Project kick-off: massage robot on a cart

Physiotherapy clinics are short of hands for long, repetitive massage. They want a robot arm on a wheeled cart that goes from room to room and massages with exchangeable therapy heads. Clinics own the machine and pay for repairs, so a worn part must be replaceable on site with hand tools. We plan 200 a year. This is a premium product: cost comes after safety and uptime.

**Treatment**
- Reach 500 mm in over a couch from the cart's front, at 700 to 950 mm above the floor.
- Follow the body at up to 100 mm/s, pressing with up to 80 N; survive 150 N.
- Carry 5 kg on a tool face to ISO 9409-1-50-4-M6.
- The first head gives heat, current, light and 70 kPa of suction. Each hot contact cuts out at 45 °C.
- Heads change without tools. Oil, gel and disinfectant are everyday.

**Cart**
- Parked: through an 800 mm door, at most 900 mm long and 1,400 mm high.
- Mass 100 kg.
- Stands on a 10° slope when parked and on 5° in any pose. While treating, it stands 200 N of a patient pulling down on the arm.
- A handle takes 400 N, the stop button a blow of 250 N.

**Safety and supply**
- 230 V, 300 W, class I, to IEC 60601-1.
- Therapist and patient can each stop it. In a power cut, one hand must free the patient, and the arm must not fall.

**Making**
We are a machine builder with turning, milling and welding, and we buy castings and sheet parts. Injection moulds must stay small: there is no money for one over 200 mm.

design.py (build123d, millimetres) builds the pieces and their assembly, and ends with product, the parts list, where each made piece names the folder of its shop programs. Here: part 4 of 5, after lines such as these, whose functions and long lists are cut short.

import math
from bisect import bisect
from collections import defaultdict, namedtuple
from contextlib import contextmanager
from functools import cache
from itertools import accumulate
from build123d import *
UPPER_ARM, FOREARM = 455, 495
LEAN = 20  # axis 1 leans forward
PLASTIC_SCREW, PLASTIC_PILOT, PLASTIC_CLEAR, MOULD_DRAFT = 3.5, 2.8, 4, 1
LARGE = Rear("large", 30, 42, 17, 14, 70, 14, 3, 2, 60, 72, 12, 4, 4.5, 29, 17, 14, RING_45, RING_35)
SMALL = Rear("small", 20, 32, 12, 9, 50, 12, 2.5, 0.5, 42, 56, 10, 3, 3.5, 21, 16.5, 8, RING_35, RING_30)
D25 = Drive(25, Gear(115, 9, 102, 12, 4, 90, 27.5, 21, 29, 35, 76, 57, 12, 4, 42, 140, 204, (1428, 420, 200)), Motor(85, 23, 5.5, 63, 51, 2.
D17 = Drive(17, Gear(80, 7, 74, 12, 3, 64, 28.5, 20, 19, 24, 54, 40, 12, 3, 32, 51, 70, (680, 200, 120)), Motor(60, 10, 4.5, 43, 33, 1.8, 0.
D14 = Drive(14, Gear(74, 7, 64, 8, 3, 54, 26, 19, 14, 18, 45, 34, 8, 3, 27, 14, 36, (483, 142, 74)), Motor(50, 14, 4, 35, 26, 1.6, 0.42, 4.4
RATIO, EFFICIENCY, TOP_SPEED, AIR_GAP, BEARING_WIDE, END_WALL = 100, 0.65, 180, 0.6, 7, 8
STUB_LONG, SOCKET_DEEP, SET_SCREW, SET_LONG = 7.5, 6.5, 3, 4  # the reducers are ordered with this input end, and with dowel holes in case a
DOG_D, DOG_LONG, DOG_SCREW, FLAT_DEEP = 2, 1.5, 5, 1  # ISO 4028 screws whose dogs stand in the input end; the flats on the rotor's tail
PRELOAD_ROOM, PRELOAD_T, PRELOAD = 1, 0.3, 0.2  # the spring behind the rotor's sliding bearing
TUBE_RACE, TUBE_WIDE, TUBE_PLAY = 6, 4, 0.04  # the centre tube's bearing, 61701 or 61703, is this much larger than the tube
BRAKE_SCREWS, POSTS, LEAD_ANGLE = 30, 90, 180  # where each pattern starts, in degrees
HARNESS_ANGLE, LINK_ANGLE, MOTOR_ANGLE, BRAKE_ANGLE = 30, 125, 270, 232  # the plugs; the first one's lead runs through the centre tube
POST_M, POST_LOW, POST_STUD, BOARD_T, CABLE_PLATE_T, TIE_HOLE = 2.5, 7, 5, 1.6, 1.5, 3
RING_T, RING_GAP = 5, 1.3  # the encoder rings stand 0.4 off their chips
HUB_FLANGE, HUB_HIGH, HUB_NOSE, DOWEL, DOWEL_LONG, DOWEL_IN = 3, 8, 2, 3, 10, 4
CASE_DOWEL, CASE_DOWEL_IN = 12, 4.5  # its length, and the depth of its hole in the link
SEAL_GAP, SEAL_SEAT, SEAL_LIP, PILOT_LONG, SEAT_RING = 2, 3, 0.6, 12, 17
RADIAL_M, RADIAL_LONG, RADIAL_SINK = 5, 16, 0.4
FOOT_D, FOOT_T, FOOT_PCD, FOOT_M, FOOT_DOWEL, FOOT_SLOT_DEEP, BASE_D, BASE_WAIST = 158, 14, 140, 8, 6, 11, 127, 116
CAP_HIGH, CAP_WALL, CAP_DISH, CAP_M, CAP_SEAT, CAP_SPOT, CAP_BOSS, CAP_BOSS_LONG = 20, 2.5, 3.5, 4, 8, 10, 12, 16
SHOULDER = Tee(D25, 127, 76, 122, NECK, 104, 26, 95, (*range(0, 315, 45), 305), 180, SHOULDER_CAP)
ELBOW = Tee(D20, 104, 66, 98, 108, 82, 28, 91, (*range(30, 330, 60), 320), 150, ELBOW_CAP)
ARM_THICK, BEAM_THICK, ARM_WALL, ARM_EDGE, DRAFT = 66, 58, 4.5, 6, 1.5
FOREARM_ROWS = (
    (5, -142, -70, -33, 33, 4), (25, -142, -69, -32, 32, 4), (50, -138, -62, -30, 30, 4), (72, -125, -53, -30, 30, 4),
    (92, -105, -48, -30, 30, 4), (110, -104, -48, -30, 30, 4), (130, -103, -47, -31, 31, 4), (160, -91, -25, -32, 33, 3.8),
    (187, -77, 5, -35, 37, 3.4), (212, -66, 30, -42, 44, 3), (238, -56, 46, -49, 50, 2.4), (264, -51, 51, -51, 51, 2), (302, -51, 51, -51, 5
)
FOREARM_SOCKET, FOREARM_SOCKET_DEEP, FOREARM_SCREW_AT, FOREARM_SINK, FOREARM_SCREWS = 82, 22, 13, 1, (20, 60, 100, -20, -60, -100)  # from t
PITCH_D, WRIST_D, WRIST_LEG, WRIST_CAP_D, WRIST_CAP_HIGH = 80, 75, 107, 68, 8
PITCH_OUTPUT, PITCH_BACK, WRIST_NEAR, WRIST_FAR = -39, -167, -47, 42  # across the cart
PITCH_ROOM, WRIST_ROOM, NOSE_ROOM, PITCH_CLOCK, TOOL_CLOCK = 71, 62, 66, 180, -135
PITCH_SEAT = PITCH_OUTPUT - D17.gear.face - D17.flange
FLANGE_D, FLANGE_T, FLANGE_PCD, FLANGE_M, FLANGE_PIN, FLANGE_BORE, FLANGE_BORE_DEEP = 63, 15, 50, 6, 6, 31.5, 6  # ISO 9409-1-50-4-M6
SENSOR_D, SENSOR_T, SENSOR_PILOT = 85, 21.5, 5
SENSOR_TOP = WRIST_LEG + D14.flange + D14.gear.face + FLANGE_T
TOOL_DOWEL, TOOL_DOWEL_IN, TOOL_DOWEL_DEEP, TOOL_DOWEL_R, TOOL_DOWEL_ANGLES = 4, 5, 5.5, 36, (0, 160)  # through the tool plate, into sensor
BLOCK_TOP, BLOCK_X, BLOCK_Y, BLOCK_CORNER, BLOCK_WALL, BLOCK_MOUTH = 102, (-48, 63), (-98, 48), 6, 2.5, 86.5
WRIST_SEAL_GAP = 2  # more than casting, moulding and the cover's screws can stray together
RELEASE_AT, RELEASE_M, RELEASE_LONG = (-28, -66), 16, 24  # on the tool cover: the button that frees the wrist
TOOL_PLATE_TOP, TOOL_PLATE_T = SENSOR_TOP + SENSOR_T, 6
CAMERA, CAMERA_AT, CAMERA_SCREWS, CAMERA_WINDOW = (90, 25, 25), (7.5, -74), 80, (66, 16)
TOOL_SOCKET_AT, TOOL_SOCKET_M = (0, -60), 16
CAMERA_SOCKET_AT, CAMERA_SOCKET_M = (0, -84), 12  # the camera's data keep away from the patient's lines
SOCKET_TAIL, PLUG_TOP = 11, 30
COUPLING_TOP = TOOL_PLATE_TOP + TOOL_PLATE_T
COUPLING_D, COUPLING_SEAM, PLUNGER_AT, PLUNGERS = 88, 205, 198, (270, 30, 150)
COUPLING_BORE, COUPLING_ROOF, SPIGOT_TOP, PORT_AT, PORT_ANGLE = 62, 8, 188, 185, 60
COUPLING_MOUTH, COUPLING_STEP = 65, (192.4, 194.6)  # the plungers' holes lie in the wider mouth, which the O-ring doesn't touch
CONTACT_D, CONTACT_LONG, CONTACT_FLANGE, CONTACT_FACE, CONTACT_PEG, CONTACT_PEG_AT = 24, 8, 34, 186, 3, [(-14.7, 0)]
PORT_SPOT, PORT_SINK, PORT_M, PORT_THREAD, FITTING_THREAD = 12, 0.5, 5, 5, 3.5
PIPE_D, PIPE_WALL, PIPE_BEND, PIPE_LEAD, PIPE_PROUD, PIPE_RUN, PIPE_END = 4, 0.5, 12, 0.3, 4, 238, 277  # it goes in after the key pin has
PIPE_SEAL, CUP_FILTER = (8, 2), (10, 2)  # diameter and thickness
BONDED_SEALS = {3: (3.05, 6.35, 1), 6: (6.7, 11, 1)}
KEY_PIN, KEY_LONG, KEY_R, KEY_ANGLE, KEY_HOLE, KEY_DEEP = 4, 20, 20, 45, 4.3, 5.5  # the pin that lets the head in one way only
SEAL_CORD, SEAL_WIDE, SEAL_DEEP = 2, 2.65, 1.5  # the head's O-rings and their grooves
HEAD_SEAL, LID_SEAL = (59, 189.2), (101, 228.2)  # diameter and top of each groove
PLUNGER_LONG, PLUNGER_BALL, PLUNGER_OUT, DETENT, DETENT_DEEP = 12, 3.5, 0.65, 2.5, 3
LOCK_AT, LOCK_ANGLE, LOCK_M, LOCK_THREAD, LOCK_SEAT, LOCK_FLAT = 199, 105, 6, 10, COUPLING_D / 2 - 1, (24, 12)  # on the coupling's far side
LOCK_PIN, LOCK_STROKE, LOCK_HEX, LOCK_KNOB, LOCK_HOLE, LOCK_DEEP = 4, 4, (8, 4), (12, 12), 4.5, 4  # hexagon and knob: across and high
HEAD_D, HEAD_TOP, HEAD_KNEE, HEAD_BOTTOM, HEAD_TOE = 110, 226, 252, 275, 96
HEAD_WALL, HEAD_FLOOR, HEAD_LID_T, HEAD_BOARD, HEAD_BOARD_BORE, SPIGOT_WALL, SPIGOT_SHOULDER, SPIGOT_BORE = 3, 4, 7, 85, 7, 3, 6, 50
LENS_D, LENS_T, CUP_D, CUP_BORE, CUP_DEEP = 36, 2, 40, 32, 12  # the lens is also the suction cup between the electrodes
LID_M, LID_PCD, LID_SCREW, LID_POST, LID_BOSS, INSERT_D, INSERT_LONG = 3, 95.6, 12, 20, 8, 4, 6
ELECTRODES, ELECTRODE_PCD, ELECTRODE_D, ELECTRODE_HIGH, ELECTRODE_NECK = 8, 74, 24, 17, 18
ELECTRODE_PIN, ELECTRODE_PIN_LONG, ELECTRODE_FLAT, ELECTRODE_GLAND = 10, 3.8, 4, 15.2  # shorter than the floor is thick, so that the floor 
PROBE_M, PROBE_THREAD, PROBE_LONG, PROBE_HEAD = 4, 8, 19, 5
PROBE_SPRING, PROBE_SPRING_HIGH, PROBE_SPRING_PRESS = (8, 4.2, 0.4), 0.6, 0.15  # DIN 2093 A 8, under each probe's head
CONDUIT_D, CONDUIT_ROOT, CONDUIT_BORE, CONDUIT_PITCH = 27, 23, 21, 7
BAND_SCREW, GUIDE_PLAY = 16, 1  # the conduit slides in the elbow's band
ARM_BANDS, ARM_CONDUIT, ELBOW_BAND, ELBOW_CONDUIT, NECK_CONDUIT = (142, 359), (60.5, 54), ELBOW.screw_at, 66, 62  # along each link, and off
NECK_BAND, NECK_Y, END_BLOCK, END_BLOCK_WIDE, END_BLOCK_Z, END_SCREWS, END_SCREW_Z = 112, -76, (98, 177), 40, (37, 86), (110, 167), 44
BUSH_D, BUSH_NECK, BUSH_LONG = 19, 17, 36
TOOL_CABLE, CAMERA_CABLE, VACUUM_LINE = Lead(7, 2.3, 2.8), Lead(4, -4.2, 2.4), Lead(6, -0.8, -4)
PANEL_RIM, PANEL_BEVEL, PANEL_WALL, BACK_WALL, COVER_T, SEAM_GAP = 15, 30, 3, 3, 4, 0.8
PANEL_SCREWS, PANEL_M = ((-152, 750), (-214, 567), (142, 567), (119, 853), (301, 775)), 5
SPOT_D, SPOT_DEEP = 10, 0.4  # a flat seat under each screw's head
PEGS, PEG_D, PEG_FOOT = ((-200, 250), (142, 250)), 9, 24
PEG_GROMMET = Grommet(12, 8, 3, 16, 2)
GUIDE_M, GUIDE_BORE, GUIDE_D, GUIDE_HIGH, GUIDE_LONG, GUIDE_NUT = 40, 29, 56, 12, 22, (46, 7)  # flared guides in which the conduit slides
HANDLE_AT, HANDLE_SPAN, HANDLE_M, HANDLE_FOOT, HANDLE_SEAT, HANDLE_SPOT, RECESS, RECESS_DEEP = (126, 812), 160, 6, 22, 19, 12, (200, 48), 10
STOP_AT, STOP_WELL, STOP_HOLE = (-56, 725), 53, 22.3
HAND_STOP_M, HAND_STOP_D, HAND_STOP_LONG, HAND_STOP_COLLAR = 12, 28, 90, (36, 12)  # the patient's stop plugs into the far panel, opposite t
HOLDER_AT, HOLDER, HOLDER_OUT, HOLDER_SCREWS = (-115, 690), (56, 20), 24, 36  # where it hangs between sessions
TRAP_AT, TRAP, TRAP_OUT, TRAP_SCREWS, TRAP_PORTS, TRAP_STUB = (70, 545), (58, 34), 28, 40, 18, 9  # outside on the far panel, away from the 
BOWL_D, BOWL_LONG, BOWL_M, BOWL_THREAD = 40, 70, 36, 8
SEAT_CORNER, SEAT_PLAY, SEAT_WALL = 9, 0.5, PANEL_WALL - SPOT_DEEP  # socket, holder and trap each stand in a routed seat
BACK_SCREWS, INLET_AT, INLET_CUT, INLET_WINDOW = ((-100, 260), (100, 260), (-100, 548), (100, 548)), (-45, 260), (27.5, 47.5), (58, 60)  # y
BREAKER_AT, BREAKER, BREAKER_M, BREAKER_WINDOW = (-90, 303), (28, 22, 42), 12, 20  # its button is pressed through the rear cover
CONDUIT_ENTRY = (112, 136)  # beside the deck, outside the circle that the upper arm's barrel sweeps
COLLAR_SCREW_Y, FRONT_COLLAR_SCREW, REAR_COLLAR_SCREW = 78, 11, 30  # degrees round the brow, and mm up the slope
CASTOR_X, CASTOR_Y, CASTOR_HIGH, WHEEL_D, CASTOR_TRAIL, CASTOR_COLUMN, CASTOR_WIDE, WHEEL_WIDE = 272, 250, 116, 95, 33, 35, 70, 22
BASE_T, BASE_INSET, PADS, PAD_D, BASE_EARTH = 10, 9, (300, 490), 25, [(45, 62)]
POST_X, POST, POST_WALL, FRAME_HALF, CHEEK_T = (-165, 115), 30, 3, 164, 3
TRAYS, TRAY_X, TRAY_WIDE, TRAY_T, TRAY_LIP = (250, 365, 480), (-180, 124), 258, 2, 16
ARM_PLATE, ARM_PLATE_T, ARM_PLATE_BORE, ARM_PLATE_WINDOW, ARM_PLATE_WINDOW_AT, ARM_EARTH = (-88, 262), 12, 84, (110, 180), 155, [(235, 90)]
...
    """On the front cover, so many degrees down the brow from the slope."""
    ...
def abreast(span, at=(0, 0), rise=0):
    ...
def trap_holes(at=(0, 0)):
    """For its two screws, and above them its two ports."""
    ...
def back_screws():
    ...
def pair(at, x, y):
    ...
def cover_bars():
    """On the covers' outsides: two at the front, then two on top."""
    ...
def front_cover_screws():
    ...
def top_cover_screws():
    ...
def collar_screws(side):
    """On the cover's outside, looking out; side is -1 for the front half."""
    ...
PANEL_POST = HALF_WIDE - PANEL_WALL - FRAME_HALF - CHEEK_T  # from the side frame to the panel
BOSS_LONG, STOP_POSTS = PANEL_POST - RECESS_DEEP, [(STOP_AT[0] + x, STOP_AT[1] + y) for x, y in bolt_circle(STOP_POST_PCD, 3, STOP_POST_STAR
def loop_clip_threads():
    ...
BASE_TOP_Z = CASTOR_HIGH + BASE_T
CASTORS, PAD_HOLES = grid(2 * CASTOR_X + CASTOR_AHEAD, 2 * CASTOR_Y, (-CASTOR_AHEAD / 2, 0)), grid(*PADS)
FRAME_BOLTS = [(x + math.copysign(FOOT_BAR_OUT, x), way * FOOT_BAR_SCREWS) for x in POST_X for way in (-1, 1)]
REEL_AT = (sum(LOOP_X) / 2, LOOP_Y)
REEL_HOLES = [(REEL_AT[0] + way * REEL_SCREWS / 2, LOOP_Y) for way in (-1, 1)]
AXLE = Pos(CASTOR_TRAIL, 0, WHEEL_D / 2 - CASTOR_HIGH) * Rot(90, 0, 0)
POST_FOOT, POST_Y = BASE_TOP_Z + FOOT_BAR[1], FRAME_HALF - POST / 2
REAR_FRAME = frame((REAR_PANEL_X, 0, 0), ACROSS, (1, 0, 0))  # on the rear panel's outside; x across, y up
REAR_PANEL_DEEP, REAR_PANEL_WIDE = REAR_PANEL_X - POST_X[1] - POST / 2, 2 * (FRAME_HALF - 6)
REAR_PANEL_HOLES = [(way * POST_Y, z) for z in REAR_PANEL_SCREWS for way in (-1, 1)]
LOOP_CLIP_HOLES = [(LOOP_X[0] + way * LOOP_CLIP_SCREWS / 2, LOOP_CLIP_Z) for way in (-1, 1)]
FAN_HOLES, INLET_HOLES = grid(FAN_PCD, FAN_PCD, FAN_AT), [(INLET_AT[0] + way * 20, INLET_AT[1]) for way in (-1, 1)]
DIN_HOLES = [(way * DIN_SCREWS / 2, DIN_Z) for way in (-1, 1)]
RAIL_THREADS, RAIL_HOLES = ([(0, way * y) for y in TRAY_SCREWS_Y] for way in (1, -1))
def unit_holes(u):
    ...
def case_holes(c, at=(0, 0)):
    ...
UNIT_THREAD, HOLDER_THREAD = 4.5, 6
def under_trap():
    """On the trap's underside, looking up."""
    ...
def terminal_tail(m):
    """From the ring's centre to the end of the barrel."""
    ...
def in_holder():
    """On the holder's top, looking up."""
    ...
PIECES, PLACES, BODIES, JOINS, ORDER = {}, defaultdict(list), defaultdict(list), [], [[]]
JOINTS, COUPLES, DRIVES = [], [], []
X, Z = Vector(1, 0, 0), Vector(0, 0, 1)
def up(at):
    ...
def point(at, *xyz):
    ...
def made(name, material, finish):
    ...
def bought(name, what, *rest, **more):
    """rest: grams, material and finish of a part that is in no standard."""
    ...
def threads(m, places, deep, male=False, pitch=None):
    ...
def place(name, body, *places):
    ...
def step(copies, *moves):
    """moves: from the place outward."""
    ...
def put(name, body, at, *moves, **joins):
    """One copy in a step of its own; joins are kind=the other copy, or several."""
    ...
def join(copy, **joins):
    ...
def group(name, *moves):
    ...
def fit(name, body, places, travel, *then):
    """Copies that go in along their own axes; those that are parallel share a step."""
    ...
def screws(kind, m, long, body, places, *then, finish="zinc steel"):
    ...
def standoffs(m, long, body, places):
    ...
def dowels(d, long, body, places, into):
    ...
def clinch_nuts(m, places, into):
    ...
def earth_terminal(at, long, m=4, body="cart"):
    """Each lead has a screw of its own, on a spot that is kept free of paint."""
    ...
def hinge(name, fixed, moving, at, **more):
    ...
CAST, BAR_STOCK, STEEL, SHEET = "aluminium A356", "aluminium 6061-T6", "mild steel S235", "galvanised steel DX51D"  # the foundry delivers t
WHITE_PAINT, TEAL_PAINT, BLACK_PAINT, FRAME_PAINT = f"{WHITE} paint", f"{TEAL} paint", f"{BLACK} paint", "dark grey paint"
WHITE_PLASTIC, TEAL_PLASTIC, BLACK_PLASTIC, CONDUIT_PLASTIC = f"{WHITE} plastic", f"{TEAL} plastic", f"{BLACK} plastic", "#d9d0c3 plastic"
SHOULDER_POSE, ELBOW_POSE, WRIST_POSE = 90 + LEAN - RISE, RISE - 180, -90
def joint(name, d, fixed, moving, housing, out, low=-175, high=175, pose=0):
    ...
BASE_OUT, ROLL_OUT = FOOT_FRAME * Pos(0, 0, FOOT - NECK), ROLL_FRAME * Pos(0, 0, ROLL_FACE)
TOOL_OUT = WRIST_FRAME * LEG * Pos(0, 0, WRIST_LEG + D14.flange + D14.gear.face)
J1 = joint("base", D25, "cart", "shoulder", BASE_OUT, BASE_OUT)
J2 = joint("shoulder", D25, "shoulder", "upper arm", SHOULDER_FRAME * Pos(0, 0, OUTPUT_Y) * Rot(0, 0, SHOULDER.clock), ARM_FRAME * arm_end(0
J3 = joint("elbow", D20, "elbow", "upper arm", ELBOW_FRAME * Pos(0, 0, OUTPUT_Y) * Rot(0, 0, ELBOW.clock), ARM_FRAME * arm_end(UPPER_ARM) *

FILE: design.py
J4 = joint("forearm roll", D17, "elbow", "forearm", ROLL_OUT, ROLL_OUT)
J5 = joint("wrist pitch", D17, "forearm", "wrist", TOOL_FRAME * PITCH_AXIS * Pos(0, 0, PITCH_OUTPUT) * Rot(0, 0, PITCH_CLOCK), WRIST_FRAME * Pos(0, 0, PITCH_OUTPUT), pose=WRIST_POSE)
J6 = joint("tool roll", D14, "wrist", "tool", TOOL_OUT * Rot(0, 0, TOOL_CLOCK), TOOL_OUT)


def ratings(d):
    """At the joint: what the motor gives through the reducer, at its own current and at the board's limit, as far as the reducer bears it."""
    torque = d.motor.torque * RATIO * EFFICIENCY
    return {"rated": int(min(torque, d.gear.steady)), "peak": int(min(torque * d.rear.amps / d.motor.amps, d.gear.peak)), "speed": min(6 * d.motor.rpm // RATIO, TOP_SPEED)}


def fit_bearing(name, size, outer_body, inner_body, at, move):
    bore, race, wide = size
    what, grams = f"thin section bearing {bore} x {race} x {wide}, radial", (race**2 - bore**2) * wide / 290
    (outer,) = place(bought(f"{name} outer ring", what, round(0.6 * grams, 1), "steel", "steel"), outer_body, at)
    (inner,) = place(bought(f"{name} inner ring", what, round(0.4 * grams, 1), "steel", "steel"), inner_body, at)
    step([outer, inner], move)
    return outer, inner


def fit_encoder_ring(name, e, bore, body, at, tip):
    """tip: the radius at which its set screw bears."""
    what = f"magnetic encoder ring {e.d} x {bore} x {RING_T}, axial, 32 pole pairs with nonius track, for {e.chip}, on a steel hub"
    put(bought(name, what, round((e.d**2 - bore**2) * RING_T / 190), "steel", "blackened steel", threads=threads(SET_SCREW, ring_screw(e.d / 2), (e.d - bore) / 2)), body, at, up(at) * -150)
    screws("Set", SET_SCREW, SET_LONG, body, on(at, ring_screw(tip + SET_LONG)))


def plate_screws(j):
    return on(j.at, level(post_holes(j.drive.rear), stack(j.drive).tube, FLIP))


def link_terminal(j):
    """Under a screw of the cable plate, with its tail toward the axis."""
    return plate_screws(j)[0] * Rot(0, 0, POSTS)


def fit_drive(j):
    """Builds a joint's cartridge on the bench, and screws it into its link; it comes apart the same way. All its screws get thread-locker."""
    d, g, m, r, s, at, rotor = j.drive, j.drive.gear, j.drive.motor, j.drive.rear, stack(j.drive), j.at, f"{j.name} rotor"
    front, rear, size = up(at) * 150, up(at) * -150, r.name.capitalize()
    reducer = f"strain wave reducer {d.size}, hollow shaft unit with crossed roller bearing, high torque, {RATIO}:1, {g.steady} N m average, {g.peak} N m peak"
    motor = f"frameless torque motor {m.od} x {m.stack}, bore {m.bore}, {m.torque} N m, 48 V {m.amps} A, {m.rpm} rpm"
    brake = f"spring-applied brake {r.brake} x {r.brake_long}, 48 V, {r.brake_nm} N m"
    guard = bought(f"{size} cable guard", f"flanged nylon bush {r.tube_bore} x 10", 1, "PA6", "white plastic")
    with group(f"{j.name} drive", front):
        case = place(bought(f"Reducer case {d.size}", reducer, g.grams[0], "steel", "steel"), j.fixed, at)
        taps = threads(g.out_m, level(output_holes(d), g.face), output_thread(d))
        (output,) = place(bought(f"Reducer output {d.size}", reducer, g.grams[1], "steel", "steel", threads=taps), j.moving, j.out * Pos(0, 0, -g.face))
        (wave,) = place(bought(f"Reducer input {d.size}", reducer, g.grams[2], "steel", "steel"), rotor, at)
        step([*case, output, wave])
        with group(f"{j.name} rotor", rear):
            shaft = put(made(f"Rotor shaft {d.size}", "aluminium 7075-T6", "aluminium"), rotor, at)
            magnets = put(bought(f"Magnet ring {d.size}", motor, m.grams[1], "steel", "steel"), rotor, at, rear, glue=shaft)
            _, inner = fit_bearing(f"{size} bearing", rotor_bearing(r), j.fixed, rotor, at * Pos(0, 0, s.bearing), rear)  # its outer ring slides in the housing
            outer, _ = fit_bearing(f"{size} tube bearing", tube_bearing(r), rotor, j.moving, at * Pos(0, 0, s.tube_bearing), front)  # the centre tube slides through it
            join(inner, press=shaft, glue=shaft)
            join(outer, glue=shaft)
        dog = bought("Dog screw", f"set screw with dog point M{SET_SCREW} x {DOG_SCREW}, ISO 4028", 0.2, "steel", "zinc steel", threads=threads(SET_SCREW, [Location()], DOG_SCREW - DOG_LONG, True))
        fit(dog, rotor, on(at, set_screw_places(d, g.stub / 2 + DOG_SCREW - DOG_LONG)), 30)
        with group(f"{j.name} motor", rear):
            housing = put(made(f"Motor housing {d.size}", BAR_STOCK, "aluminium"), j.fixed, at)
            dowels(DOWEL, CASE_DOWEL, j.fixed, on(at, level(case_dowel(d), -(CASE_DOWEL + d.flange) / 2)), housing)
            what = f"bearing preload spring {r.race - 1} x {r.journal + 3} x {PRELOAD_T}, conical, 30 N"
            put(bought(f"{size} preload spring", what, r.race / 40, "spring steel", "blackened steel", flexible=True), j.fixed, at * Pos(0, 0, s.bearing - PRELOAD_ROOM), front)
            stator = put(bought(f"Stator {d.size}", motor, m.grams[0], "steel", "copper"), j.fixed, at, front, glue=housing)
        taps = threads(POST_M, level(post_holes(r), -r.brake_long, FLIP), POST_STUD + 1)
        body = place(bought(f"{size} brake", brake, round(r.brake**2 * r.brake_long / 290), "steel", "blackened steel", threads=taps), j.fixed, at * Pos(0, 0, s.brake))
        step([*body, *place(bought(f"{size} brake disc", brake, r.brake // 2, "steel", "steel"), rotor, at * Pos(0, 0, s.brake))], rear)
        screws("Cap", r.brake_m, r.brake_long + 6, j.fixed, on(at, level(brake_holes(r), s.brake_end, FLIP)))
        fit_encoder_ring(f"{size} motor ring", r.motor_ring, r.journal - 1, rotor, at * Pos(0, 0, s.board + RING_GAP), flat_at(r))
        standoffs(POST_M, POST_LOW, j.fixed, on(at, level(post_holes(r), s.brake_end, FLIP)))
        with group(f"{j.name} hub", front):
            hub = put(made(f"Output hub {d.size}", BAR_STOCK, "aluminium"), j.moving, j.out)
            dowels(DOWEL, DOWEL_LONG, j.moving, on(j.out, level(output_dowel(d), -DOWEL_IN)), hub)
            tube = put(made(f"Centre tube {d.size}", BAR_STOCK, "aluminium"), j.moving, j.out * Pos(0, 0, -g.face), rear, glue=hub)
            put(guard, j.moving, j.out * Pos(0, 0, HUB_HIGH), front, press=tube)
        put(made(f"{size} drive board", "FR4", "green"), j.fixed, at * Pos(0, 0, s.board) * FLIP, rear)
        fit_encoder_ring(f"{size} output ring", r.output_ring, r.tube, j.moving, at * Pos(0, 0, s.board - BOARD_T - RING_GAP - RING_T), (r.tube - TUBE_PLAY) / 2)
        put(guard, j.moving, at * Pos(0, 0, s.tube) * FLIP, rear, press=tube)
        standoffs(POST_M, r.gap, j.fixed, on(at, level(post_holes(r), s.board - BOARD_T, FLIP)))
        put(made(f"{size} cable plate", "aluminium 5052-H32", "aluminium"), j.fixed, at * Pos(0, 0, s.tube), rear)
        screws("Cap", POST_M, 6, j.fixed, plate_screws(j)[1:])
        earth_terminal(link_terminal(j), 6, POST_M, j.fixed)
    screws("Cap", g.m, d.screw, j.fixed, on(at, level(flange_holes(d), g.flange)))
    hinge(j.name, *((j.moving, j.fixed) if j is J3 else (j.fixed, j.moving)), j.out, range=j.range)
    hinge(rotor, j.fixed, rotor, at)
    COUPLES.append({"follows": rotor, "drive": j.name, "ratio": RATIO if j is J3 else -RATIO, "between": [wave, output], "unit": True})
    DRIVES.append({"joint": j.name, "by": [stator, magnets], **ratings(d), "brake": True})
    return case[0]


def fit_seal(j, link, lip):
    name = bought(f"Joint seal {j.drive.size}", f"face lip seal {j.drive.seal} x {SEAL_SEAT + SEAL_GAP + SEAL_LIP}, NBR", 5, "rubber NBR", "#b9b2a8 rubber")
    put(name, j.fixed, j.out * Pos(0, 0, lip), up(j.out) * 50, press=link)


def output_screws(j):
    return on(j.out, level(output_holes(j.drive), HUB_FLANGE + j.drive.floor))


def screw_output(j):
    screws("Cap", j.drive.gear.out_m, j.drive.out_screw, j.moving, output_screws(j))


def fit_cap(name, cap, body, at):
    put(made(name, "ABS", TEAL_PLASTIC), body, at, up(at) * 40)
    screws("Cap", CAP_M, 16, body, on(at, level(cap_holes(cap), CAP_SEAT)), finish="blackened steel")


def fit_conduit(name, points, body, at):
    what = f"corrugated conduit {CONDUIT_D} x {CONDUIT_BORE}, polyamide, {round(run_path(points).length)} long"
    return put(bought(name, what, round(run_path(points).length * 0.07), "PA6", CONDUIT_PLASTIC), body, at, ACROSS * 60)


def fit_clamps(names, body, at, link, run, grips=True):
    """Near halves, the conduit, then the far halves."""
    near = [put(made(f"{name} near", "PA12", WHITE_PAINT), body, at, ACROSS * -70, clamp=link) for name in names]
    hose = fit_conduit(*run, body, at)
    for name, half in zip(names, near):
        other = put(made(f"{name} far", "PA12", WHITE_PAINT), body, at, ACROSS * 70, clamp=link)
        join(hose, clamp=[half, other] if grips else [])


BASE_TERMINAL, ARM_TERMINAL = level(BASE_EARTH, BASE_TOP_Z)[0], FOOT_FRAME * level(ARM_EARTH, -ARM_PLATE_T, FLIP)[0]


def fit_base():
    put(made("Base plate", STEEL, BLACK_PAINT), "cart", Pos(0, 0, CASTOR_HIGH))
    earth_terminal(BASE_TERMINAL, 8)
    put(bought("Conduit reel", "spring reel 10 N with 0.6 m of cord", 90, "ABS", "black plastic"), "cart", Pos(*REEL_AT, BASE_TOP_Z), Z * 40)
    screws("Cap", 4, 10, "cart", level(REEL_HOLES, BASE_TOP_Z + 3))
    castor = f"twin wheel castor {WHEEL_D} with brake, stem M12, 100 kg"
    for k, at in enumerate(level(CASTORS, CASTOR_HIGH), 1):
        stem = place(bought("Castor stem", castor, 60, "steel", "zinc steel", threads=threads(12, [Pos(0, 0, 14)], 14, male=True)), "cart", at)
        fork = place(bought("Castor fork", castor, 190, "PA6", BLACK_PLASTIC), f"castor {k}", at)
        wheels = place(bought("Castor wheels", castor, 260, "PA6", BLACK_PLASTIC), f"wheel {k}", at * AXLE)
        step(stem + fork + wheels, Z * -40)
        hinge(f"castor {k}", "cart", f"castor {k}", at)
        hinge(f"wheel {k}", f"castor {k}", f"wheel {k}", at * AXLE)
    with group("skirt", Z * 110):
        skirt = put(made("Base skirt", "ABS", BLACK_PLASTIC), "cart", Location())
        for at in level(PAD_HOLES, BASE_TOP_Z):
            put(made("Skirt pad", "ABS", BLACK_PLASTIC), "cart", at, Z * -40, glue=skirt)
    screws("Tapping", PLASTIC_SCREW, 19, "cart", level(PAD_HOLES, CASTOR_HIGH, FLIP))


def on_side(at, points, z, turn=Location()):
    """Places of the side view on the near or the far side."""
    return on(at, level([(round(at.x_axis.direction.X) * x, y) for x, y in points], z, turn))


CHEEK_FACE = PANEL_RIM - PANEL_WALL - PANEL_POST


def rail_at(k, x):
    return Pos(x, 0, TRAYS[k]) * Rot(0, 0, 180 * k)


def fit_guide(at, wall):
    what, high = f"flared conduit guide M{GUIDE_M}x1.5, bore {GUIDE_BORE}", GUIDE_NUT[1]
    put(bought("Deck grommet", what, 35, "acetal (POM)", "black plastic", threads=threads(GUIDE_M, [Location()], GUIDE_LONG, True, 1.5)), "cart", at, up(at) * 50)
    put(bought("Guide nut", f"panel nut M{GUIDE_M}x1.5", 5, "PA6", "black plastic", threads=threads(GUIDE_M, [Location()], high, pitch=1.5)), "cart", at * Pos(0, 0, -wall), up(at) * -40)


COVER_GUIDE, PLATE_GUIDE = SLOPE_FRAME * Pos(*CONDUIT_ENTRY, 0), FOOT_FRAME * Pos(*ARM_PLATE_GUIDE, 0)


def fit_frame():
    with group("frame", Z * 200):
        plate = put(made("Arm plate", STEEL, FRAME_PAINT), "cart", FOOT_FRAME)
        posts = []
        for x, name in zip(POST_X, ("Front post", "Rear post")):
            both = [put(made(name, STEEL, FRAME_PAINT), "cart", at, Z * -60, weld=plate) for at in pair(Pos(0, 0, POST_FOOT), x, POST_Y)]
            put(made("Foot bar", STEEL, FRAME_PAINT), "cart", Pos(x, 0, POST_FOOT) * Rot(0, 0, 180 * (x < 0)), Z * -60, weld=both)
            for k in range(len(TRAYS)):
                put(made("Rail", STEEL, FRAME_PAINT), "cart", rail_at(k, x), X * math.copysign(150, x), weld=both)
            posts.append(both)
        cheeks = [put(made("Side frame", STEEL, FRAME_PAINT), "cart", frame((0, y, 0), X, -ACROSS), ACROSS * math.copysign(60, y), weld=[plate, *side]) for y, side in zip((-FRAME_HALF, FRAME_HALF + CHEEK_T), zip(*posts))]
        for at in cover_bars():
            put(made("Cover bar", STEEL, FRAME_PAINT), "cart", at * Pos(0, 0, -COVER_T), up(at) * 60, weld=cheeks)
        for side, cheek in zip((NEAR_FRAME, FAR_FRAME), cheeks):
            for at in on_side(side, HANDLE_HOLES, CHEEK_FACE):
                put(made("Handle boss", STEEL, FRAME_PAINT), "cart", at, up(at) * 40, weld=cheek)
        for side, spots in ((NEAR_FRAME, [*PANEL_SCREWS, *STOP_POSTS]), (FAR_FRAME, PANEL_SCREWS)):
            standoffs(PANEL_M, PANEL_POST, "cart", on_side(side, spots, CHEEK_FACE))
            fit(bought("Panel post nut", f"ISO4032 M{PANEL_M}", finish="zinc steel"), "cart", on_side(side, spots, CHEEK_FACE - CHEEK_T, FLIP), 30)
        earth_terminal(ARM_TERMINAL, 8)
        fit_guide(PLATE_GUIDE, ARM_PLATE_T)
        clip = bought("Conduit clip", f"conduit support {CONDUIT_D} with two M{PANEL_M} threads", 20, "PA6", "black plastic", threads=threads(PANEL_M, loop_clip_threads(), 12))
        put(clip, "cart", frame((LOOP_X[0], FRAME_HALF, LOOP_CLIP_Z), X, -ACROSS), ACROSS * -40, Z * -30, X * -300)
        screws("Button", PANEL_M, 12, "cart", on_side(FAR_FRAME, LOOP_CLIP_HOLES, CHEEK_FACE))
    for x, y in FRAME_BOLTS:
        fit(bought("Cap screw 8x20", "ISO4762 M8x20", finish="zinc steel"), "cart", [Pos(x, y, POST_FOOT)], 105, X * math.copysign(300, x))
    dowels(FOOT_DOWEL, 20, "cart", on(FOOT_FRAME, level(FOOT_DOWELS, -10)), plate)
    return cheeks


def fit_trays():
    for k, z in enumerate(TRAYS):
        with group(f"tray {k + 1}", Z * 6, X * -450):
            put(made("Tray", SHEET, "zinc steel"), "cart", Pos(0, 0, z))
            for name, u in UNITS.items():
                if u.tray == k:
                    taps = threads(4, level(grid(*u.screws), 0, FLIP), UNIT_THREAD)
                    put(bought(name, u.bought, u.grams, "aluminium", u.finish, threads=taps), "cart", Pos(*u.at, z + TRAY_T), Z * 40)
                    screws("Cap", 4, 6, "cart", level(unit_holes(u), z, FLIP))
        for x in POST_X:
            screws("Cap", 4, 8, "cart", on(rail_at(k, x), level(RAIL_THREADS, TRAY_T)), X * math.copysign(200, x))


REAR_INSIDE = REAR_FRAME * Pos(0, 0, -REAR_PANEL_T)


def inside(points, deep=0):
    return on(REAR_INSIDE, level(points, -deep, FLIP))


PANEL_TERMINALS = [at * Rot(0, 0, turn) for at, turn in zip(inside(EARTH_HOLES), (180, 90, 90, 0))]

def fit_rear_panel():
    fan, inward = f"axial fan {FAN} x {FAN} x 25, 24 V 2 W, 87 m3/h", X * -120
    with group("rear panel", X * 250):
        panel = put(made("Rear panel", SHEET, "zinc steel"), "cart", REAR_FRAME)
        clinch_nuts(4, on(REAR_FRAME, level([*FAN_HOLES, *DIN_HOLES, *EARTH_HOLES], 0)) + inside(BACK_SCREWS), panel)
        clinch_nuts(3, inside(INLET_HOLES), panel)
        (at,) = inside([FAN_AT])
        step(place(bought("Fan frame", fan, 60, "PBT-GF30", "black plastic"), "cart", at) + place(bought("Fan rotor", fan, 40, "PBT-GF30", "black plastic"), "fan", at), inward)
        hinge("fan", "cart", "fan", at)
        screws("Cap", 4, 30, "cart", inside(FAN_HOLES, 25))
        rail = put(bought("DIN rail", f"DIN rail 35 x 7.5, {DIN_LONG} long", 50, "steel", "zinc steel"), "cart", *inside([(0, DIN_Z)]), inward)
        screws("Cap", 4, 6, "cart", inside(DIN_HOLES, 1))
        for name, (what, _, places, grams) in DIN_UNITS.items():
            for at in inside([(y, DIN_Z) for y in places]):
                put(bought(name, what, grams, "PA6", "light grey plastic"), "cart", at, inward, snap=rail)
        for name, c in PANEL_UNITS.items():
            put(bought(name, c.bought, c.grams, c.material, c.finish, threads=threads(4, level(case_holes(c), 0, FLIP), UNIT_THREAD)), "cart", *inside([c.at]), inward)
            screws("Cap", 4, 6, "cart", on(REAR_FRAME, level(case_holes(c, c.at), 0)))
        for at in PANEL_TERMINALS:
            earth_terminal(at, 6)
        put(bought("Mains inlet", "filtered mains entry module C14 with two-pole switch and two fuses T4A, 250 V", 30, "PA6", "black plastic"), "cart", REAR_FRAME * Pos(*INLET_AT, 0), X * 50)
        screws("Sunk", 3, 8, "cart", on(REAR_FRAME, level(INLET_HOLES, 3)))
        neck = threads(BREAKER_M, [Pos(0, 0, SOCKET_TAIL)], SOCKET_TAIL, True, 1)
        put(bought("Breaker", f"thermal circuit breaker 2 pole 230 V 4 A, push to reset, neck M{BREAKER_M}x1", 45, "PA6", "black plastic", threads=neck), "cart", REAR_INSIDE * Pos(*BREAKER_AT, 0), inward)
        panel_nut("Small socket nut", BREAKER_M, "cart", REAR_FRAME * Pos(*BREAKER_AT, 0) * FLIP)
        standoffs(4, REAR_PANEL_GAP, "cart", on(REAR_FRAME, level(BACK_SCREWS, 0)))
    screws("Cap", 4, 8, "cart", on(REAR_FRAME, level(REAR_PANEL_HOLES, REAR_PANEL_T - REAR_PANEL_DEEP)))


def fit_shoulder():
    with group("arm base", AXIS_1 * 250):
        base = put(made("Arm base", CAST, WHITE_PAINT), "cart", FOOT_FRAME)
        fit_drive(J1)
        fit_seal(J1, base, 0)
        put(made("Shoulder adapter", BAR_STOCK, "aluminium"), "shoulder", J1.out, AXIS_1 * 40)
        screw_output(J1)
    screws("Cap", FOOT_M, 25, "cart", on(FOOT_FRAME, level(FOOT_HOLES, -ARM_PLATE_T, FLIP)), X * 450)
    with group("shoulder", AXIS_1 * 100):
        housing = put(made("Shoulder housing", CAST, WHITE_PAINT), "shoulder", SHOULDER_FRAME)
        fit_drive(J2)
        fit_seal(J2, housing, HUB_FLANGE)
    screws("Sunk", RADIAL_M, RADIAL_LONG, "shoulder", [SHOULDER_FRAME * p * Pos(0, 0, -RADIAL_SINK) for p in tee_screws(SHOULDER)])


def fit_grommet(name, g, at, panel):
    what = f"rubber grommet for a {g.hole} mm hole, {g.hole} x {g.bore}, {g.panel} mm panel"
    return put(bought(name, what, g.d**2 // 200, "rubber", "black rubber", flexible=True), "cart", at, up(at) * 40, snap=panel)


def fit_collar(name, side):
    put(made(name, "ABS", BLACK_PAINT), "cart", DECK_FRAME, (AXIS_1 if side > 0 else up(brow_frame(FRONT_COLLAR_SCREW))) * 80)
    screws("Tapping", PLASTIC_SCREW, 13, "cart", [p * Pos(0, 0, -COVER_T) * FLIP for p in collar_screws(side)])


def fit_covers():
    put(made("Rear cover", "ABS V0", WHITE_PLASTIC), "cart", Location(), X * 250)
    screws("Button", 4, 10, "cart", back_screws())
    with group("front cover", DECK_WAY * -130):
        put(made("Front cover", "ABS V0", WHITE_PLASTIC), "cart", Location())
        fit_collar("Collar front", -1)
    screws("Sunk", 4, 10, "cart", front_cover_screws())
    with group("top cover", Vector(cos(2 * LEAN), 0, sin(2 * LEAN)) * 300):
        cover = put(made("Top cover", "ABS V0", WHITE_PLASTIC), "cart", Location())
        fit_collar("Collar rear", 1)
        fit_guide(COVER_GUIDE, COVER_T)
        put(bought("Touchscreen", "touchscreen 10.1 inch, 16:10, module 230 x 149 behind a glass front, 12 V 6 W", 600, "glass", "#15181c plastic"), "cart", SCREEN_FRAME, up(SCREEN_FRAME) * 50, glue=cover)  # both on foam tape
        put(bought("Scanner", "code scanner module, USB 5 V", 40, "glass", "#15181c plastic"), "cart", SCANNER_FRAME, Z * 50, glue=cover)
    screws("Sunk", 4, 10, "cart", top_cover_screws())


def fit_stop_button(floor):
    what, at, out = "emergency stop operator, red 30 mm mushroom with yellow collar, for a 22 mm hole, pull to reset", floor * Pos(0, 0, 1), up(floor) * 70
    put(bought("Stop plate", "yellow legend plate 45 for a 22 mm stop button", 2, "ABS", "#c99a12 plastic"), "cart", floor, out)
    (body,) = place(bought("Stop body", what, 20, "PA6", "#c99a12 plastic", threads=threads(22, [Location()], 13, True, 1.5)), "cart", at)
    step([body, *place(bought("Stop head", what, 10, "PA6", "#d5220f plastic"), "stop button", at)], out)
    JOINTS.append({"name": "stop button", "type": "slide", "on": "cart", "moves": "stop button", "at": at.position, "axis": -up(at), "range": [0, 5]})
    put(bought("Stop nut", "panel nut M22x1.5", 3, "PA6", "black plastic", threads=threads(22, [Location()], 5, pitch=1.5)), "cart", floor * Pos(0, 0, -PANEL_WALL), -out)
    put(bought("Stop contacts", "contact block 2 NC, 24 V 3 A, for the emergency stop button", 25, "PA6", "black plastic"), "cart", at, -out, snap=body)


HAND_STOP_FRAME, HOLDER_FRAME, TRAP_FRAME = on_side(FAR_FRAME, [STOP_AT, HOLDER_AT, TRAP_AT], PANEL_RIM - SPOT_DEEP)


def hang_on_panel(name, what, grams, at, holes, *more):
    """A unit on the far panel, screwed on from inside; more: its other threads."""
    unit = put(bought(name, what, grams, "PA6", "light grey plastic", threads=[*threads(4, level(holes, 0, FLIP), HOLDER_THREAD), *more]), "cart", at, up(at) * 40)
    screws("Button", 4, 8, "cart", on(at, level(holes, -SEAT_WALL, FLIP)))
    return unit


def fit_hand_stop():
    """Both channels of the stop loop run through its plug, so that the robot stops when that is pulled, and won't start without it."""
    poles, at = "4 poles, 24 V", HOLDER_FRAME * in_holder()
    socket = fit_socket("Hand stop socket", f"circular panel socket M{HAND_STOP_M}, {poles}, all open while no plug is in", HAND_STOP_M, "cart", HAND_STOP_FRAME, SEAT_WALL, "Small socket nut")
    fit_plug("Hand stop plug", poles, HAND_STOP_M, "cart", HAND_STOP_FRAME, socket)
    holder = hang_on_panel("Hand stop holder", f"wall holder for a hand switch of {HAND_STOP_D} mm", 20, HOLDER_FRAME, abreast(HOLDER_SCREWS))
    what = "patient's hand stop switch, latching red mushroom, 2 NC, 24 V 1 A, with a coiled lead of 3 m"
    (body,) = place(bought("Hand stop body", what, 60, "PA6", "#c99a12 plastic"), "cart", at)
    step([body, *place(bought("Hand stop head", what, 6, "PA6", "#d5220f plastic"), "hand stop", at)], Z * (HAND_STOP_LONG + 10))
    join(body, rests=holder)
    JOINTS.append({"name": "hand stop", "type": "slide", "on": "cart", "moves": "hand stop", "at": at.position, "axis": -Z, "range": [0, 4]})


def fit_trap():
    """The bowl unscrews by hand, and is emptied outside the cabinet."""
    what = f"vacuum filter trap with a clear bowl of 60 ml on an O-ring, for {VACUUM_LINE.d} mm tube"
    hang_on_panel("Vacuum trap", what, 70, TRAP_FRAME, trap_holes()[0], *threads(BOWL_M, [under_trap() * FLIP], BOWL_THREAD + 1, pitch=1.5))
    put(bought("Trap bowl", what, 30, "PC", "clear", threads=threads(BOWL_M, [Pos(0, 0, BOWL_THREAD)], BOWL_THREAD, True, 1.5)), "cart", TRAP_FRAME * under_trap(), Z * -30)


def fit_side(name, at, cheek):
    out, floor = up(at) * 80, PANEL_RIM - RECESS_DEEP
    grommets = [fit_grommet("Grommet", PEG_GROMMET, spot, cheek) for spot in on_side(at, PEGS, CHEEK_FACE)]
    with group(name.lower(), out):
        panel = put(made(name, "ABS V0", WHITE_PLASTIC), "cart", at)
        for spot, grommet in zip(on_side(at, PEGS, PANEL_RIM - PANEL_WALL, FLIP), grommets):
            put(made("Peg", "ABS", WHITE_PLASTIC), "cart", spot, -out, glue=panel, press=grommet)
        if at is NEAR_FRAME:
            fit_stop_button(at * Pos(*STOP_AT, floor))
        else:
            fit_hand_stop()
            fit_trap()
    screws("Button", PANEL_M, 12, "cart", on_side(at, PANEL_SCREWS, PANEL_RIM - SPOT_DEEP))
    put(made("Handle", CAST, TEAL_PAINT), "cart", frame(on_side(at, [HANDLE_AT], floor)[0].position, -at.x_axis.direction, Z), out)
    screws("Cap", HANDLE_M, 30, "cart", on_side(at, HANDLE_HOLES, floor + HANDLE_SEAT))


UPPER_ARM_TERMINAL = output_screws(J2)[0] * Rot(0, 0, 180 + 180 / D25.gear.out_n)


def fit_upper_arm():
    with group("upper arm", ACROSS * 100):
        arm = put(made("Upper arm", CAST, WHITE_PAINT), "upper arm", ARM_FRAME)
        fit_clamps(("Lower band", "Upper band"), "upper arm", ARM_FRAME, arm, ("Arm conduit", ARM_RUN))
        screws("Tapping", PLASTIC_SCREW, BAND_SCREW, "upper arm", [ARM_FRAME * p for x, lift in zip(ARM_BANDS, ARM_CONDUIT) for p in band_screws(x, arm_half(x), lift)])
    screws("Cap", D25.gear.out_m, D25.out_screw, "upper arm", output_screws(J2)[1:])
    earth_terminal(UPPER_ARM_TERMINAL, D25.out_screw, body="upper arm")


def fit_elbow():
    with group("elbow", ACROSS * -150):
        housing = put(made("Elbow housing", CAST, WHITE_PAINT), "elbow", ELBOW_FRAME)
        fit_drive(J3)
        fit_seal(J3, housing, HUB_FLANGE)
        with group("roll joint", X * -80):
            sleeve = put(made("Roll housing", BAR_STOCK, WHITE_PAINT), "elbow", ROLL_FRAME)
            fit_drive(J4)
            fit_seal(J4, sleeve, 0)
            put(made("Forearm adapter", BAR_STOCK, "aluminium"), "forearm", J4.out, X * -40)
            screw_output(J4)
        screws("Sunk", RADIAL_M, RADIAL_LONG, "elbow", [ELBOW_FRAME * p * Pos(0, 0, -RADIAL_SINK) for p in tee_screws(ELBOW)])
        fit_clamps(("Elbow band",), "elbow", ELBOW_FRAME, housing, ("Elbow conduit", ELBOW_RUN), grips=False)
        screws("Tapping", PLASTIC_SCREW, BAND_SCREW, "elbow", on(ELBOW_FRAME, band_screws(ELBOW_BAND, ELBOW.leg_d / 2, ELBOW_CONDUIT)))
    screw_output(J3)


BUSH_FRAME = TOOL_FRAME * frame((END_BLOCK[0], NECK_Y, NECK_CONDUIT), ACROSS, -X)


def fit_forearm():
    with group("forearm", X * -100):
        arm = put(made("Forearm", CAST, WHITE_PAINT), "forearm", TOOL_FRAME)
        case = fit_drive(J5)
        put(bought("Seal band", f"sealing band {D17.gear.od} x {WRIST_NEAR - PITCH_SEAT}, TPU", 4, "TPU", WHITE_PLASTIC), "forearm", TOOL_FRAME * PITCH_AXIS, ACROSS * 50, press=case)  # held by its own stretch
        with group("end block", ACROSS * -70):
            half = put(made("End block near", "PA12", WHITE_PAINT), "forearm", TOOL_FRAME, clamp=arm)
            put(bought("Cable bush", f"slit strain relief bush {BUSH_NECK}, three leads", 6, "rubber EPDM", "#3c3c42 rubber"), "forearm", BUSH_FRAME, ACROSS * 50, clamp=half)
        hose = fit_conduit("Forearm conduit", NECK_RUN, "forearm", TOOL_FRAME)
        join(half, clamp=hose)
        put(made("End block far", "PA12", WHITE_PAINT), "forearm", TOOL_FRAME, ACROSS * 45, X * -30, Z * 150, clamp=hose)
        screws("Tapping", PLASTIC_SCREW, BAND_SCREW, "forearm", on(TOOL_FRAME, end_block_screws()))
        wrist = put(made("Wrist housing", CAST, WHITE_PAINT), "wrist", WRIST_FRAME, ACROSS * 60)
        screw_output(J5)
        put(bought("Wrist seal", f"labyrinth ring {WRIST_D} x {BLOCK_MOUTH - 2 * WRIST_SEAL_GAP} x 5, NBR", 4, "rubber NBR", "#b9b2a8 rubber"), "wrist", TOOL_FRAME * Pos(0, 0, -BLOCK_TOP), Z * -40, glue=wrist)
        fit_drive(J6)
        flange = put(made("Tool flange", BAR_STOCK, "aluminium"), "tool", J6.out, Z * -40)
        screw_output(J6)
        pin = bought(f"Dowel {FLANGE_PIN}x10", f"ISO2338 {FLANGE_PIN}x10")
        put(pin, "tool", tool_at(SENSOR_TOP + 5, SENSOR_HOLES[0]), Z * -40, glue=flange)  # no pressing on the output bearing
    screws("Sunk", RADIAL_M, RADIAL_LONG, "forearm", [TOOL_FRAME * p * Pos(0, 0, -FOREARM_SINK) for p in forearm_screws()])
    return arm, wrist


def tool_at(z, at=(0, 0)):
    return TOOL_FRAME * Pos(*at, -z)


def panel_nut(name, m, body, at):
    put(bought(name, f"panel nut M{m}x1", round(m / 6), "brass", "chrome", threads=threads(m, [Location()], 3, pitch=1)), body, at, up(at) * -80)


def fit_socket(name, what, m, body, at, wall, nut):
    """A round socket in a wall whose outside is at, with its nut."""
    socket = put(bought(name, what, m, "brass", "chrome", threads=threads(m, [Location()], SOCKET_TAIL, True, 1)), body, at, up(at) * 40)
    panel_nut(nut, m, body, at * Pos(0, 0, -wall))
    return socket


def fit_plug(name, poles, m, body, at, socket):
    put(bought(name, f"circular cable plug M{m}, keyed, push-pull, {poles}", m + 2, "brass", "#4a484c plastic"), body, at, up(at) * 40, press=socket)  # latched


def fit_release_button(at):
    """The hand that holds the tool block presses it."""
    what = f"push button {RELEASE_M} mm, momentary, sealed, 1 NO, 60 V 1 A"
    body = place(bought("Release body", what, 8, "PA6", WHITE_PLASTIC, threads=threads(RELEASE_M, [Location()], SOCKET_TAIL, True, 1)), "tool", at)
    step(body + place(bought("Release cap", what, 1, "PA6", "#c99a12 plastic"), "release button", at), Z * 50)
    JOINTS.append({"name": "release button", "type": "slide", "on": "tool", "moves": "release button", "at": at.position, "axis": -Z, "range": [0, 2]})
    panel_nut("Socket nut", RELEASE_M, "tool", at * Pos(0, 0, -BLOCK_WALL))


def fit_pipe_seal(at, into):
    put(bought("Pipe seal", f"lip sealing ring {PIPE_D} x {PIPE_SEAL[0]} x {PIPE_SEAL[1]}, NBR", 0.2, "rubber NBR", "black rubber"), "tool", at, up(at) * 30, press=into)


def sealed_screw(name, kind, m, long, at):
    bore, d, thick = BONDED_SEALS[m]
    with group(f"{name.lower()} {len(PLACES[name]) + 1}", up(at) * 60):
        put(bought(name, f"bonded seal M{m}, {bore} x {d} x {thick}, nitrile, with a lip that keeps it on its screw", round(d**2 / 350, 2), "steel", "zinc steel"), "tool", at)
        screws(kind, m, long, "tool", [at * Pos(0, 0, thick)])


TUBE_CLIP_FRAME = tool_at(TOOL_PLATE_TOP) * BLOCK_NEAR.location * Pos(*PAD_AT, PAD_PROUD - INSET_DEEP)


def fit_tool_block():
    plate = put(made("Tool plate", BAR_STOCK, "aluminium"), "tool", tool_at(COUPLING_TOP))
    dowels(TOOL_DOWEL, TOOL_PLATE_T + 2 * TOOL_DOWEL_IN, "tool", on(TOOL_FRAME, level(TOOL_DOWELS, -COUPLING_TOP - TOOL_DOWEL_IN)), plate)
    taps = threads(3, level([(way * CAMERA_SCREWS / 2, 0) for way in (-1, 1)], 0, FLIP), 5)
    put(bought("Camera", "depth camera with infrared thermometer, USB 5 V", 75, "aluminium", "black anodised aluminium", threads=taps), "tool", tool_at(TOOL_PLATE_TOP, CAMERA_AT), Z * 40)
    screws("Cap", 3, 10, "tool", on(TOOL_FRAME, level(CAMERA_HOLES, -COUPLING_TOP, FLIP)))
    standoffs(4, round(BLOCK_HIGH - BLOCK_WALL), "tool", on(TOOL_FRAME, level(BLOCK_SCREWS, -TOOL_PLATE_TOP)))
    with group("tool cover", Z * 80):
        cover = put(made("Tool cover", "PC-ABS", WHITE_PLASTIC), "tool", tool_at(TOOL_PLATE_TOP))
        put(bought("Tube clip", f"self-adhesive clip for {VACUUM_LINE.d} mm tube", 4, "PA6", WHITE_PLASTIC), "tool", TUBE_CLIP_FRAME, up(TUBE_CLIP_FRAME) * 30, glue=cover)
        fit_release_button(tool_at(BLOCK_TOP, RELEASE_AT))
        for name, m, spot, poles, nut in (("Tool", TOOL_SOCKET_M, TOOL_SOCKET_AT, "12 poles, 250 V 3 A, for patient circuits", "Socket nut"), ("Camera", CAMERA_SOCKET_M, CAMERA_SOCKET_AT, "screened, USB 5 V", "Small socket nut")):
            socket = fit_socket(f"{name} socket", f"circular panel socket M{m}, {poles}", m, "tool", tool_at(BLOCK_TOP, spot), BLOCK_WALL, nut)
            fit_plug(f"{name} plug", poles, m, "tool", tool_at(BLOCK_TOP, spot), socket)
    screws("Button", 4, 8, "tool", on(TOOL_FRAME, level(BLOCK_SCREWS, -BLOCK_TOP)))
    with group("coupling", Z * -60):
        coupling = put(made("Coupling", BAR_STOCK, WHITE_PAINT), "tool", TOOL_FRAME)
        put(bought("Contact pins", f"spring pin connector {CONTACT_D} mm with flange and peg, 12 poles, 250 V 3 A", 12, "PA6", "black plastic"), "tool", tool_at(COUPLING_TOP + COUPLING_ROOF) * FLIP, Z * -40, glue=coupling)
        dowels(KEY_PIN, KEY_LONG, "tool", on(TOOL_FRAME, level(KEY_AT, -COUPLING_TOP - KEY_LONG)), coupling)
        what = f"push-in fitting M{PORT_M} with seal, for {VACUUM_LINE.d} mm tube"
        fit(bought("Vacuum fitting", what, 5, "brass", "chrome", threads=threads(PORT_M, [Location()], FITTING_THREAD, True)), "tool", on(TOOL_FRAME, port_place()), 30)
        fit_pipe_seal(tool_at(COUPLING_SEAM, *AIR_AT) * FLIP, coupling)


def electrode_places(z):
    return [tool_at(z) * p for p in PolarLocations(ELECTRODE_PCD / 2, ELECTRODES).locations]


def fit_head():
    """Sealed against oil and gel; four screws open it."""
    shell = put(made("Head shell", "PC-ABS", WHITE_PLASTIC), "tool", TOOL_FRAME)
    for insert in fit(bought("Insert", f"INSERT M{LID_M}x{INSERT_LONG}"), "tool", on(TOOL_FRAME, level(LID_HOLES, -LID_BOSS_TOP)), 50):
        join(insert, press=shell)
    standoffs(LID_M, LID_POST, "tool", on(TOOL_FRAME, level(LID_HOLES, -LID_BOSS_TOP)))  # the lid is screwed down on these, metal on metal
    with group("cup", Z * -30):
        lens = put(made("Lens", "acrylic", "clear"), "tool", tool_at(HEAD_BOTTOM), glue=shell)
        fit_pipe_seal(tool_at(HEAD_BOTTOM - LENS_T), lens)
        what = f"sintered PE filter disc {CUP_FILTER[0]} x {CUP_FILTER[1]}, repels liquids, changed for each patient"
        put(bought("Cup filter", what, 0.1, "HDPE", "white plastic"), "tool", tool_at(HEAD_BOTTOM - CUP_ROOF) * FLIP, Z * -30, press=lens)
    step(place(bought("Electrode seal", f"ORING {ELECTRODE_PIN}x{SEAL_CORD}"), "tool", *electrode_places(HEAD_BOTTOM - SEAL_DEEP / 2)), Z * -30)
    step(place(made("Electrode", "stainless steel 304", "chrome"), "tool", *electrode_places(HEAD_BOTTOM)), Z * -30)
    put(made("Head board", "FR4", "white"), "tool", tool_at(HEAD_BOTTOM - HEAD_FLOOR), Z * 70)
    what = "disc spring DIN 2093 A, {} x {} x {}, stainless, 210 N".format(*PROBE_SPRING)  # it keeps the contact pressed while the shell's floor creeps
    fit(bought("Probe spring", what, 0.11, "stainless spring steel 301", "steel", flexible=True), "tool", electrode_places(HEAD_BOTTOM - HEAD_FLOOR - BOARD_T), 70)
    what = f"screw-in thermistor probe M{PROBE_M} x {PROBE_LONG}, NTC 10 k 1 %, B 3950, insulated for 4 kV, with locking patch"
    fit(bought("Electrode probe", what, 3, "brass", "brass", threads=threads(PROBE_M, [Location()], PROBE_THREAD, True)), "tool", electrode_places(PROBE_SEAT), 70)
    with group("lid", Z * 60):
        spigot = put(made("Head spigot", BAR_STOCK, WHITE_PAINT), "tool", TOOL_FRAME)
        put(bought("Contact pads", f"pad connector {CONTACT_D} mm with flange and peg, 12 poles, 250 V 3 A", 6, "PA6", "black plastic"), "tool", tool_at(SPIGOT_TOP), Z * 30, glue=spigot)
        put(made("Air pipe", "PC", "clear"), "tool", TOOL_FRAME * Rot(0, 0, PORT_ANGLE), Z * -50, glue=spigot)
        for name, (bore, top), way in (("Head seal", HEAD_SEAL, 1), ("Lid seal", LID_SEAL, -1)):
            put(bought(name, f"ORING {bore}x{SEAL_CORD}"), "tool", tool_at(top + SEAL_WIDE / 2), Z * (30 * way))
    for at in on(TOOL_FRAME, level(LID_HOLES, -HEAD_TOP)):
        sealed_screw("Small bonded seal", "Button", LID_M, LID_SCREW, at)


def fit_head_lock(at):
    """The detents seat the head, and this pin keeps it in when the cup pulls. Its knob is held out while a head goes in or comes off."""
    what = f"indexing plunger M{LOCK_M} x {LOCK_THREAD} with knob, pin {LOCK_PIN}, stroke {LOCK_STROKE}, spring 3 to 12 N, no rest position, stainless, with locking patch"
    body = place(bought("Lock body", what, 3, "stainless steel 303", "steel", threads=threads(LOCK_M, [Location()], LOCK_THREAD, True)), "tool", at)
    step(body + place(bought("Lock pin", what, 3, "stainless steel 303", "steel"), "head lock", at), up(at) * 40)
    JOINTS.append({"name": "head lock", "type": "slide", "on": "tool", "moves": "head lock", "at": at.position, "axis": up(at), "range": [0, LOCK_STROKE]})

def fit_tool():
    taps = threads(FLANGE_M, level(SENSOR_HOLES, -SENSOR_T, FLIP), SENSOR_THREAD)
    what = f"six-axis force and torque sensor {SENSOR_D} x {SENSOR_T}, 400 N, 12 to 48 V, CAN with terminator"
    put(bought("Force sensor", what, 330, "aluminium", "aluminium", threads=taps), "tool", tool_at(SENSOR_TOP), Z * -40)
    screws("Cap", FLANGE_M, 20, "tool", on(tool_at(SENSOR_TOP), level(FLANGE_HOLES, -SENSOR_SEAT, FLIP)))
    with group("tool block", Z * -90):
        fit_tool_block()
    for at in on(TOOL_FRAME, level(SENSOR_HOLES, -COUPLING_TOP - COUPLING_ROOF, FLIP)):
        sealed_screw("Bonded seal", "Cap", FLANGE_M, 25, at)
    with group("head", Z * -60):
        fit_head()
    plunger = bought("Ball plunger", f"ball plunger M6 x {PLUNGER_LONG}, slot, heavy spring, 19 to 28 N, with locking patch", 2, "steel", "steel", threads=threads(6, [Location()], PLUNGER_LONG, True))
    fit(plunger, "tool", on(TOOL_FRAME, plunger_places(COUPLING_MOUTH / 2 + 0.1 + PLUNGER_LONG)), 30)  # together they hold the head with about 70 N
    fit_head_lock(TOOL_FRAME * lock_place(LOCK_SEAT)[0])


def fit_caps(forearm, wrist):
    for name, t, body, at, x in (("Shoulder cap", SHOULDER, "shoulder", SHOULDER_FRAME, 0), ("Elbow cap", ELBOW, "elbow", ELBOW_FRAME, UPPER_ARM)):
        fit_cap(name, t.cap, body, at * Pos(0, 0, -t.back) * FLIP)
        fit_cap(name, t.cap, "upper arm", ARM_FRAME * Pos(x, 0, ARM_THICK / 2) * Rot(0, 0, 45))
    put(made("Wrist cap", "ABS", TEAL_PLASTIC), "forearm", TOOL_FRAME * PITCH_AXIS * Pos(0, 0, PITCH_BACK) * FLIP, ACROSS * -40, snap=forearm)
    put("Wrist cap", "wrist", WRIST_FRAME * Pos(0, 0, WRIST_FAR), ACROSS * 40, snap=wrist)


def lay_out():
    fit_base()
    cheeks = fit_frame()
    fit_shoulder()
    fit_trays()
    fit_rear_panel()
    fit_covers()
    for side in zip(("Near panel", "Far panel"), (NEAR_FRAME, FAR_FRAME), cheeks):
        fit_side(*side)
    fit_upper_arm()
    fit_elbow()
    links = fit_forearm()
    fit_tool()
    fit_caps(*links)


# ---- Cables
def route(d, *corners, wide=4):
    """Places and headings along corners (body, point), which are rounded as widely as their legs allow."""
    spots, through = [p for _, p in corners], []
    legs = [b - a for a, b in zip(spots, spots[1:])]
    needs = [0, *(tan(a.get_angle(b) / 2) for a, b in zip(legs, legs[1:])), 0]
    room = [leg.length / (a + b + 1e-9) for leg, a, b in zip(legs, needs, needs[1:])]
    for k, (body, p) in enumerate(corners):
        back, on_ = legs[max(k - 1, 0)].normalized(), legs[min(k, len(legs) - 1)].normalized()
        reach = needs[k] * min(wide * d, *room[max(k - 1, 0) : k + 1])
        for spot, way in ((p - back * reach, back), (p + on_ * reach, on_)):
            if not through or (spot - through[-1][1]).length > 0.5:
                through.append([body, spot, way])
    return through


def cable(d, finish, *corners):
    return {"d": d, "finish": finish, "through": route(d, *corners)}


def via(body, at, *points):
    return [(body, point(at, *p)) for p in points]


def helix(body, at, r, drop, turns):
    """Places and headings down a clockwise helix that starts on the -x side of at."""
    quarters = round(4 * turns)
    line = Edge.make_helix(drop / turns, drop, r).moved(at * Rot(0, 180, 0))
    return [[body, line @ (k / quarters), line % (k / quarters)] for k in range(quarters + 1)]


def behind(j, *points):
    """From a board's face to where the leads turn behind its cable plate, and across to other points there."""
    s = stack(j.drive)
    return via(j.fixed, j.at, (*points[0], s.board - BOARD_T), *((*p, s.plate - j.drive.rear.turn) for p in points))


def from_tube_plug(j):
    return [*behind(j, polar(j.drive.rear.plug, HARNESS_ANGLE), (0, 0)), *via(j.moving, j.out, (0, 0, HUB_HIGH))]


def from_link_plug(j, *points):
    return behind(j, polar(j.drive.rear.plug, LINK_ANGLE), *points)


def drive_leads(j):
    """Motor and brake: through the board's notch, and back down to their plugs."""
    d, r, s = j.drive, j.drive.rear, stack(j.drive)
    coil = (-r.posts / 2, -r.lead / 2 - 3.5)
    return [cable(r.lead, "black rubber", *via(j.fixed, j.at, (*lead_at(d), s.iron_end - d.motor.ends)), *behind(j, polar(r.plug, MOTOR_ANGLE), lead_at(d))[::-1]),
            cable(2, "red plastic", *via(j.fixed, j.at, (*coil, s.brake_end)), *behind(j, polar(r.plug, BRAKE_ANGLE), coil)[::-1])]


def tail(terminal, m=4, body="cart", long=18):
    """Out of a ring terminal's barrel."""
    return via(body, terminal, (terminal_tail(m), 0, m / 2), (terminal_tail(m) + long, 0, m / 2))


def link_earths():
    """Each link's terminal taps the earth core where the harness leaves the centre tube."""
    taps = [(link_terminal(j), POST_M, j.fixed, j.drive.rear.posts / 2) for j in (J1, J2, J3, J4, J5, J6)] + [(UPPER_ARM_TERMINAL, 4, "upper arm", D25.gear.out_pcd / 2)]
    return [cable(1.2, EARTH_GREEN, *tail(at, m, body, 2), *via(body, at, (r - 2, 0, 8))) for at, m, body, r in taps]


def harness():
    """From board to board, through every centre tube; the contacts go into their plugs after it is threaded.
    It is a loose bundle of fine-stranded PTFE cores without sheath or screen, so that it twists with the joints."""
    thick, thin, cores = LARGE.harness, SMALL.harness, "#30343a plastic"
    pass_2, pass_3, pass_5, link = polar(50, 163), polar(41, 165), (-25, 4), polar(SMALL.plug, LINK_ANGLE)
    neck = [(x, (y0 + y1) / 2, 0) for x, y0, y1, *_ in FOREARM_ROWS[-3:3:-2]]
    return [
        cable(thick, cores, *from_link_plug(J1), *via("cart", J1.at, (*polar(LARGE.plug, LINK_ANGLE), -170)), *unit_top("Arm controller", -10, 24)[::-1]),
        cable(thick, cores, *from_tube_plug(J1), *via("shoulder", SHOULDER_FRAME, (66, 0, 0)), *via("shoulder", J2.at, (*pass_2, stack(D25).brake - 1)), *from_link_plug(J2, pass_2)[::-1]),
        cable(thick, cores, *from_tube_plug(J2), *via("upper arm", ARM_FRAME, (0, 0, 0), (UPPER_ARM, 0, 0)), *from_tube_plug(J3)[::-1]),
        cable(thin, cores, *from_link_plug(J3, pass_3), *via("elbow", J3.at, (*pass_3, -58)), *via("elbow", ROLL_FRAME, (*link, 60)), *from_link_plug(J4)[:1]),
        cable(thin, cores, *from_tube_plug(J4), *via("forearm", TOOL_FRAME, (260, 0, 0), *neck, (85, -78, 0)), *via("forearm", J5.at, (*pass_5, stack(D17).brake - 8)), *from_link_plug(J5, pass_5)[::-1]),
        cable(thin, cores, *from_tube_plug(J5), *via("wrist", WRIST_FRAME, (0, 0, -20)), *via("wrist", J6.at, (*link, -122)), *from_link_plug(J6)[:1]),
        cable(thin, cores, *from_tube_plug(J6), *via("tool", tool_at(SENSOR_TOP), (0, 0, -2), (6, 0, -12))),
    ]


RISER_X, WIRE_RISE, DIN_TOP = 143, 24, DIN_Z + 42


def rise_from(x, y, z):
    return via("cart", Location(), (x, y, z), (x, y, z + WIRE_RISE))
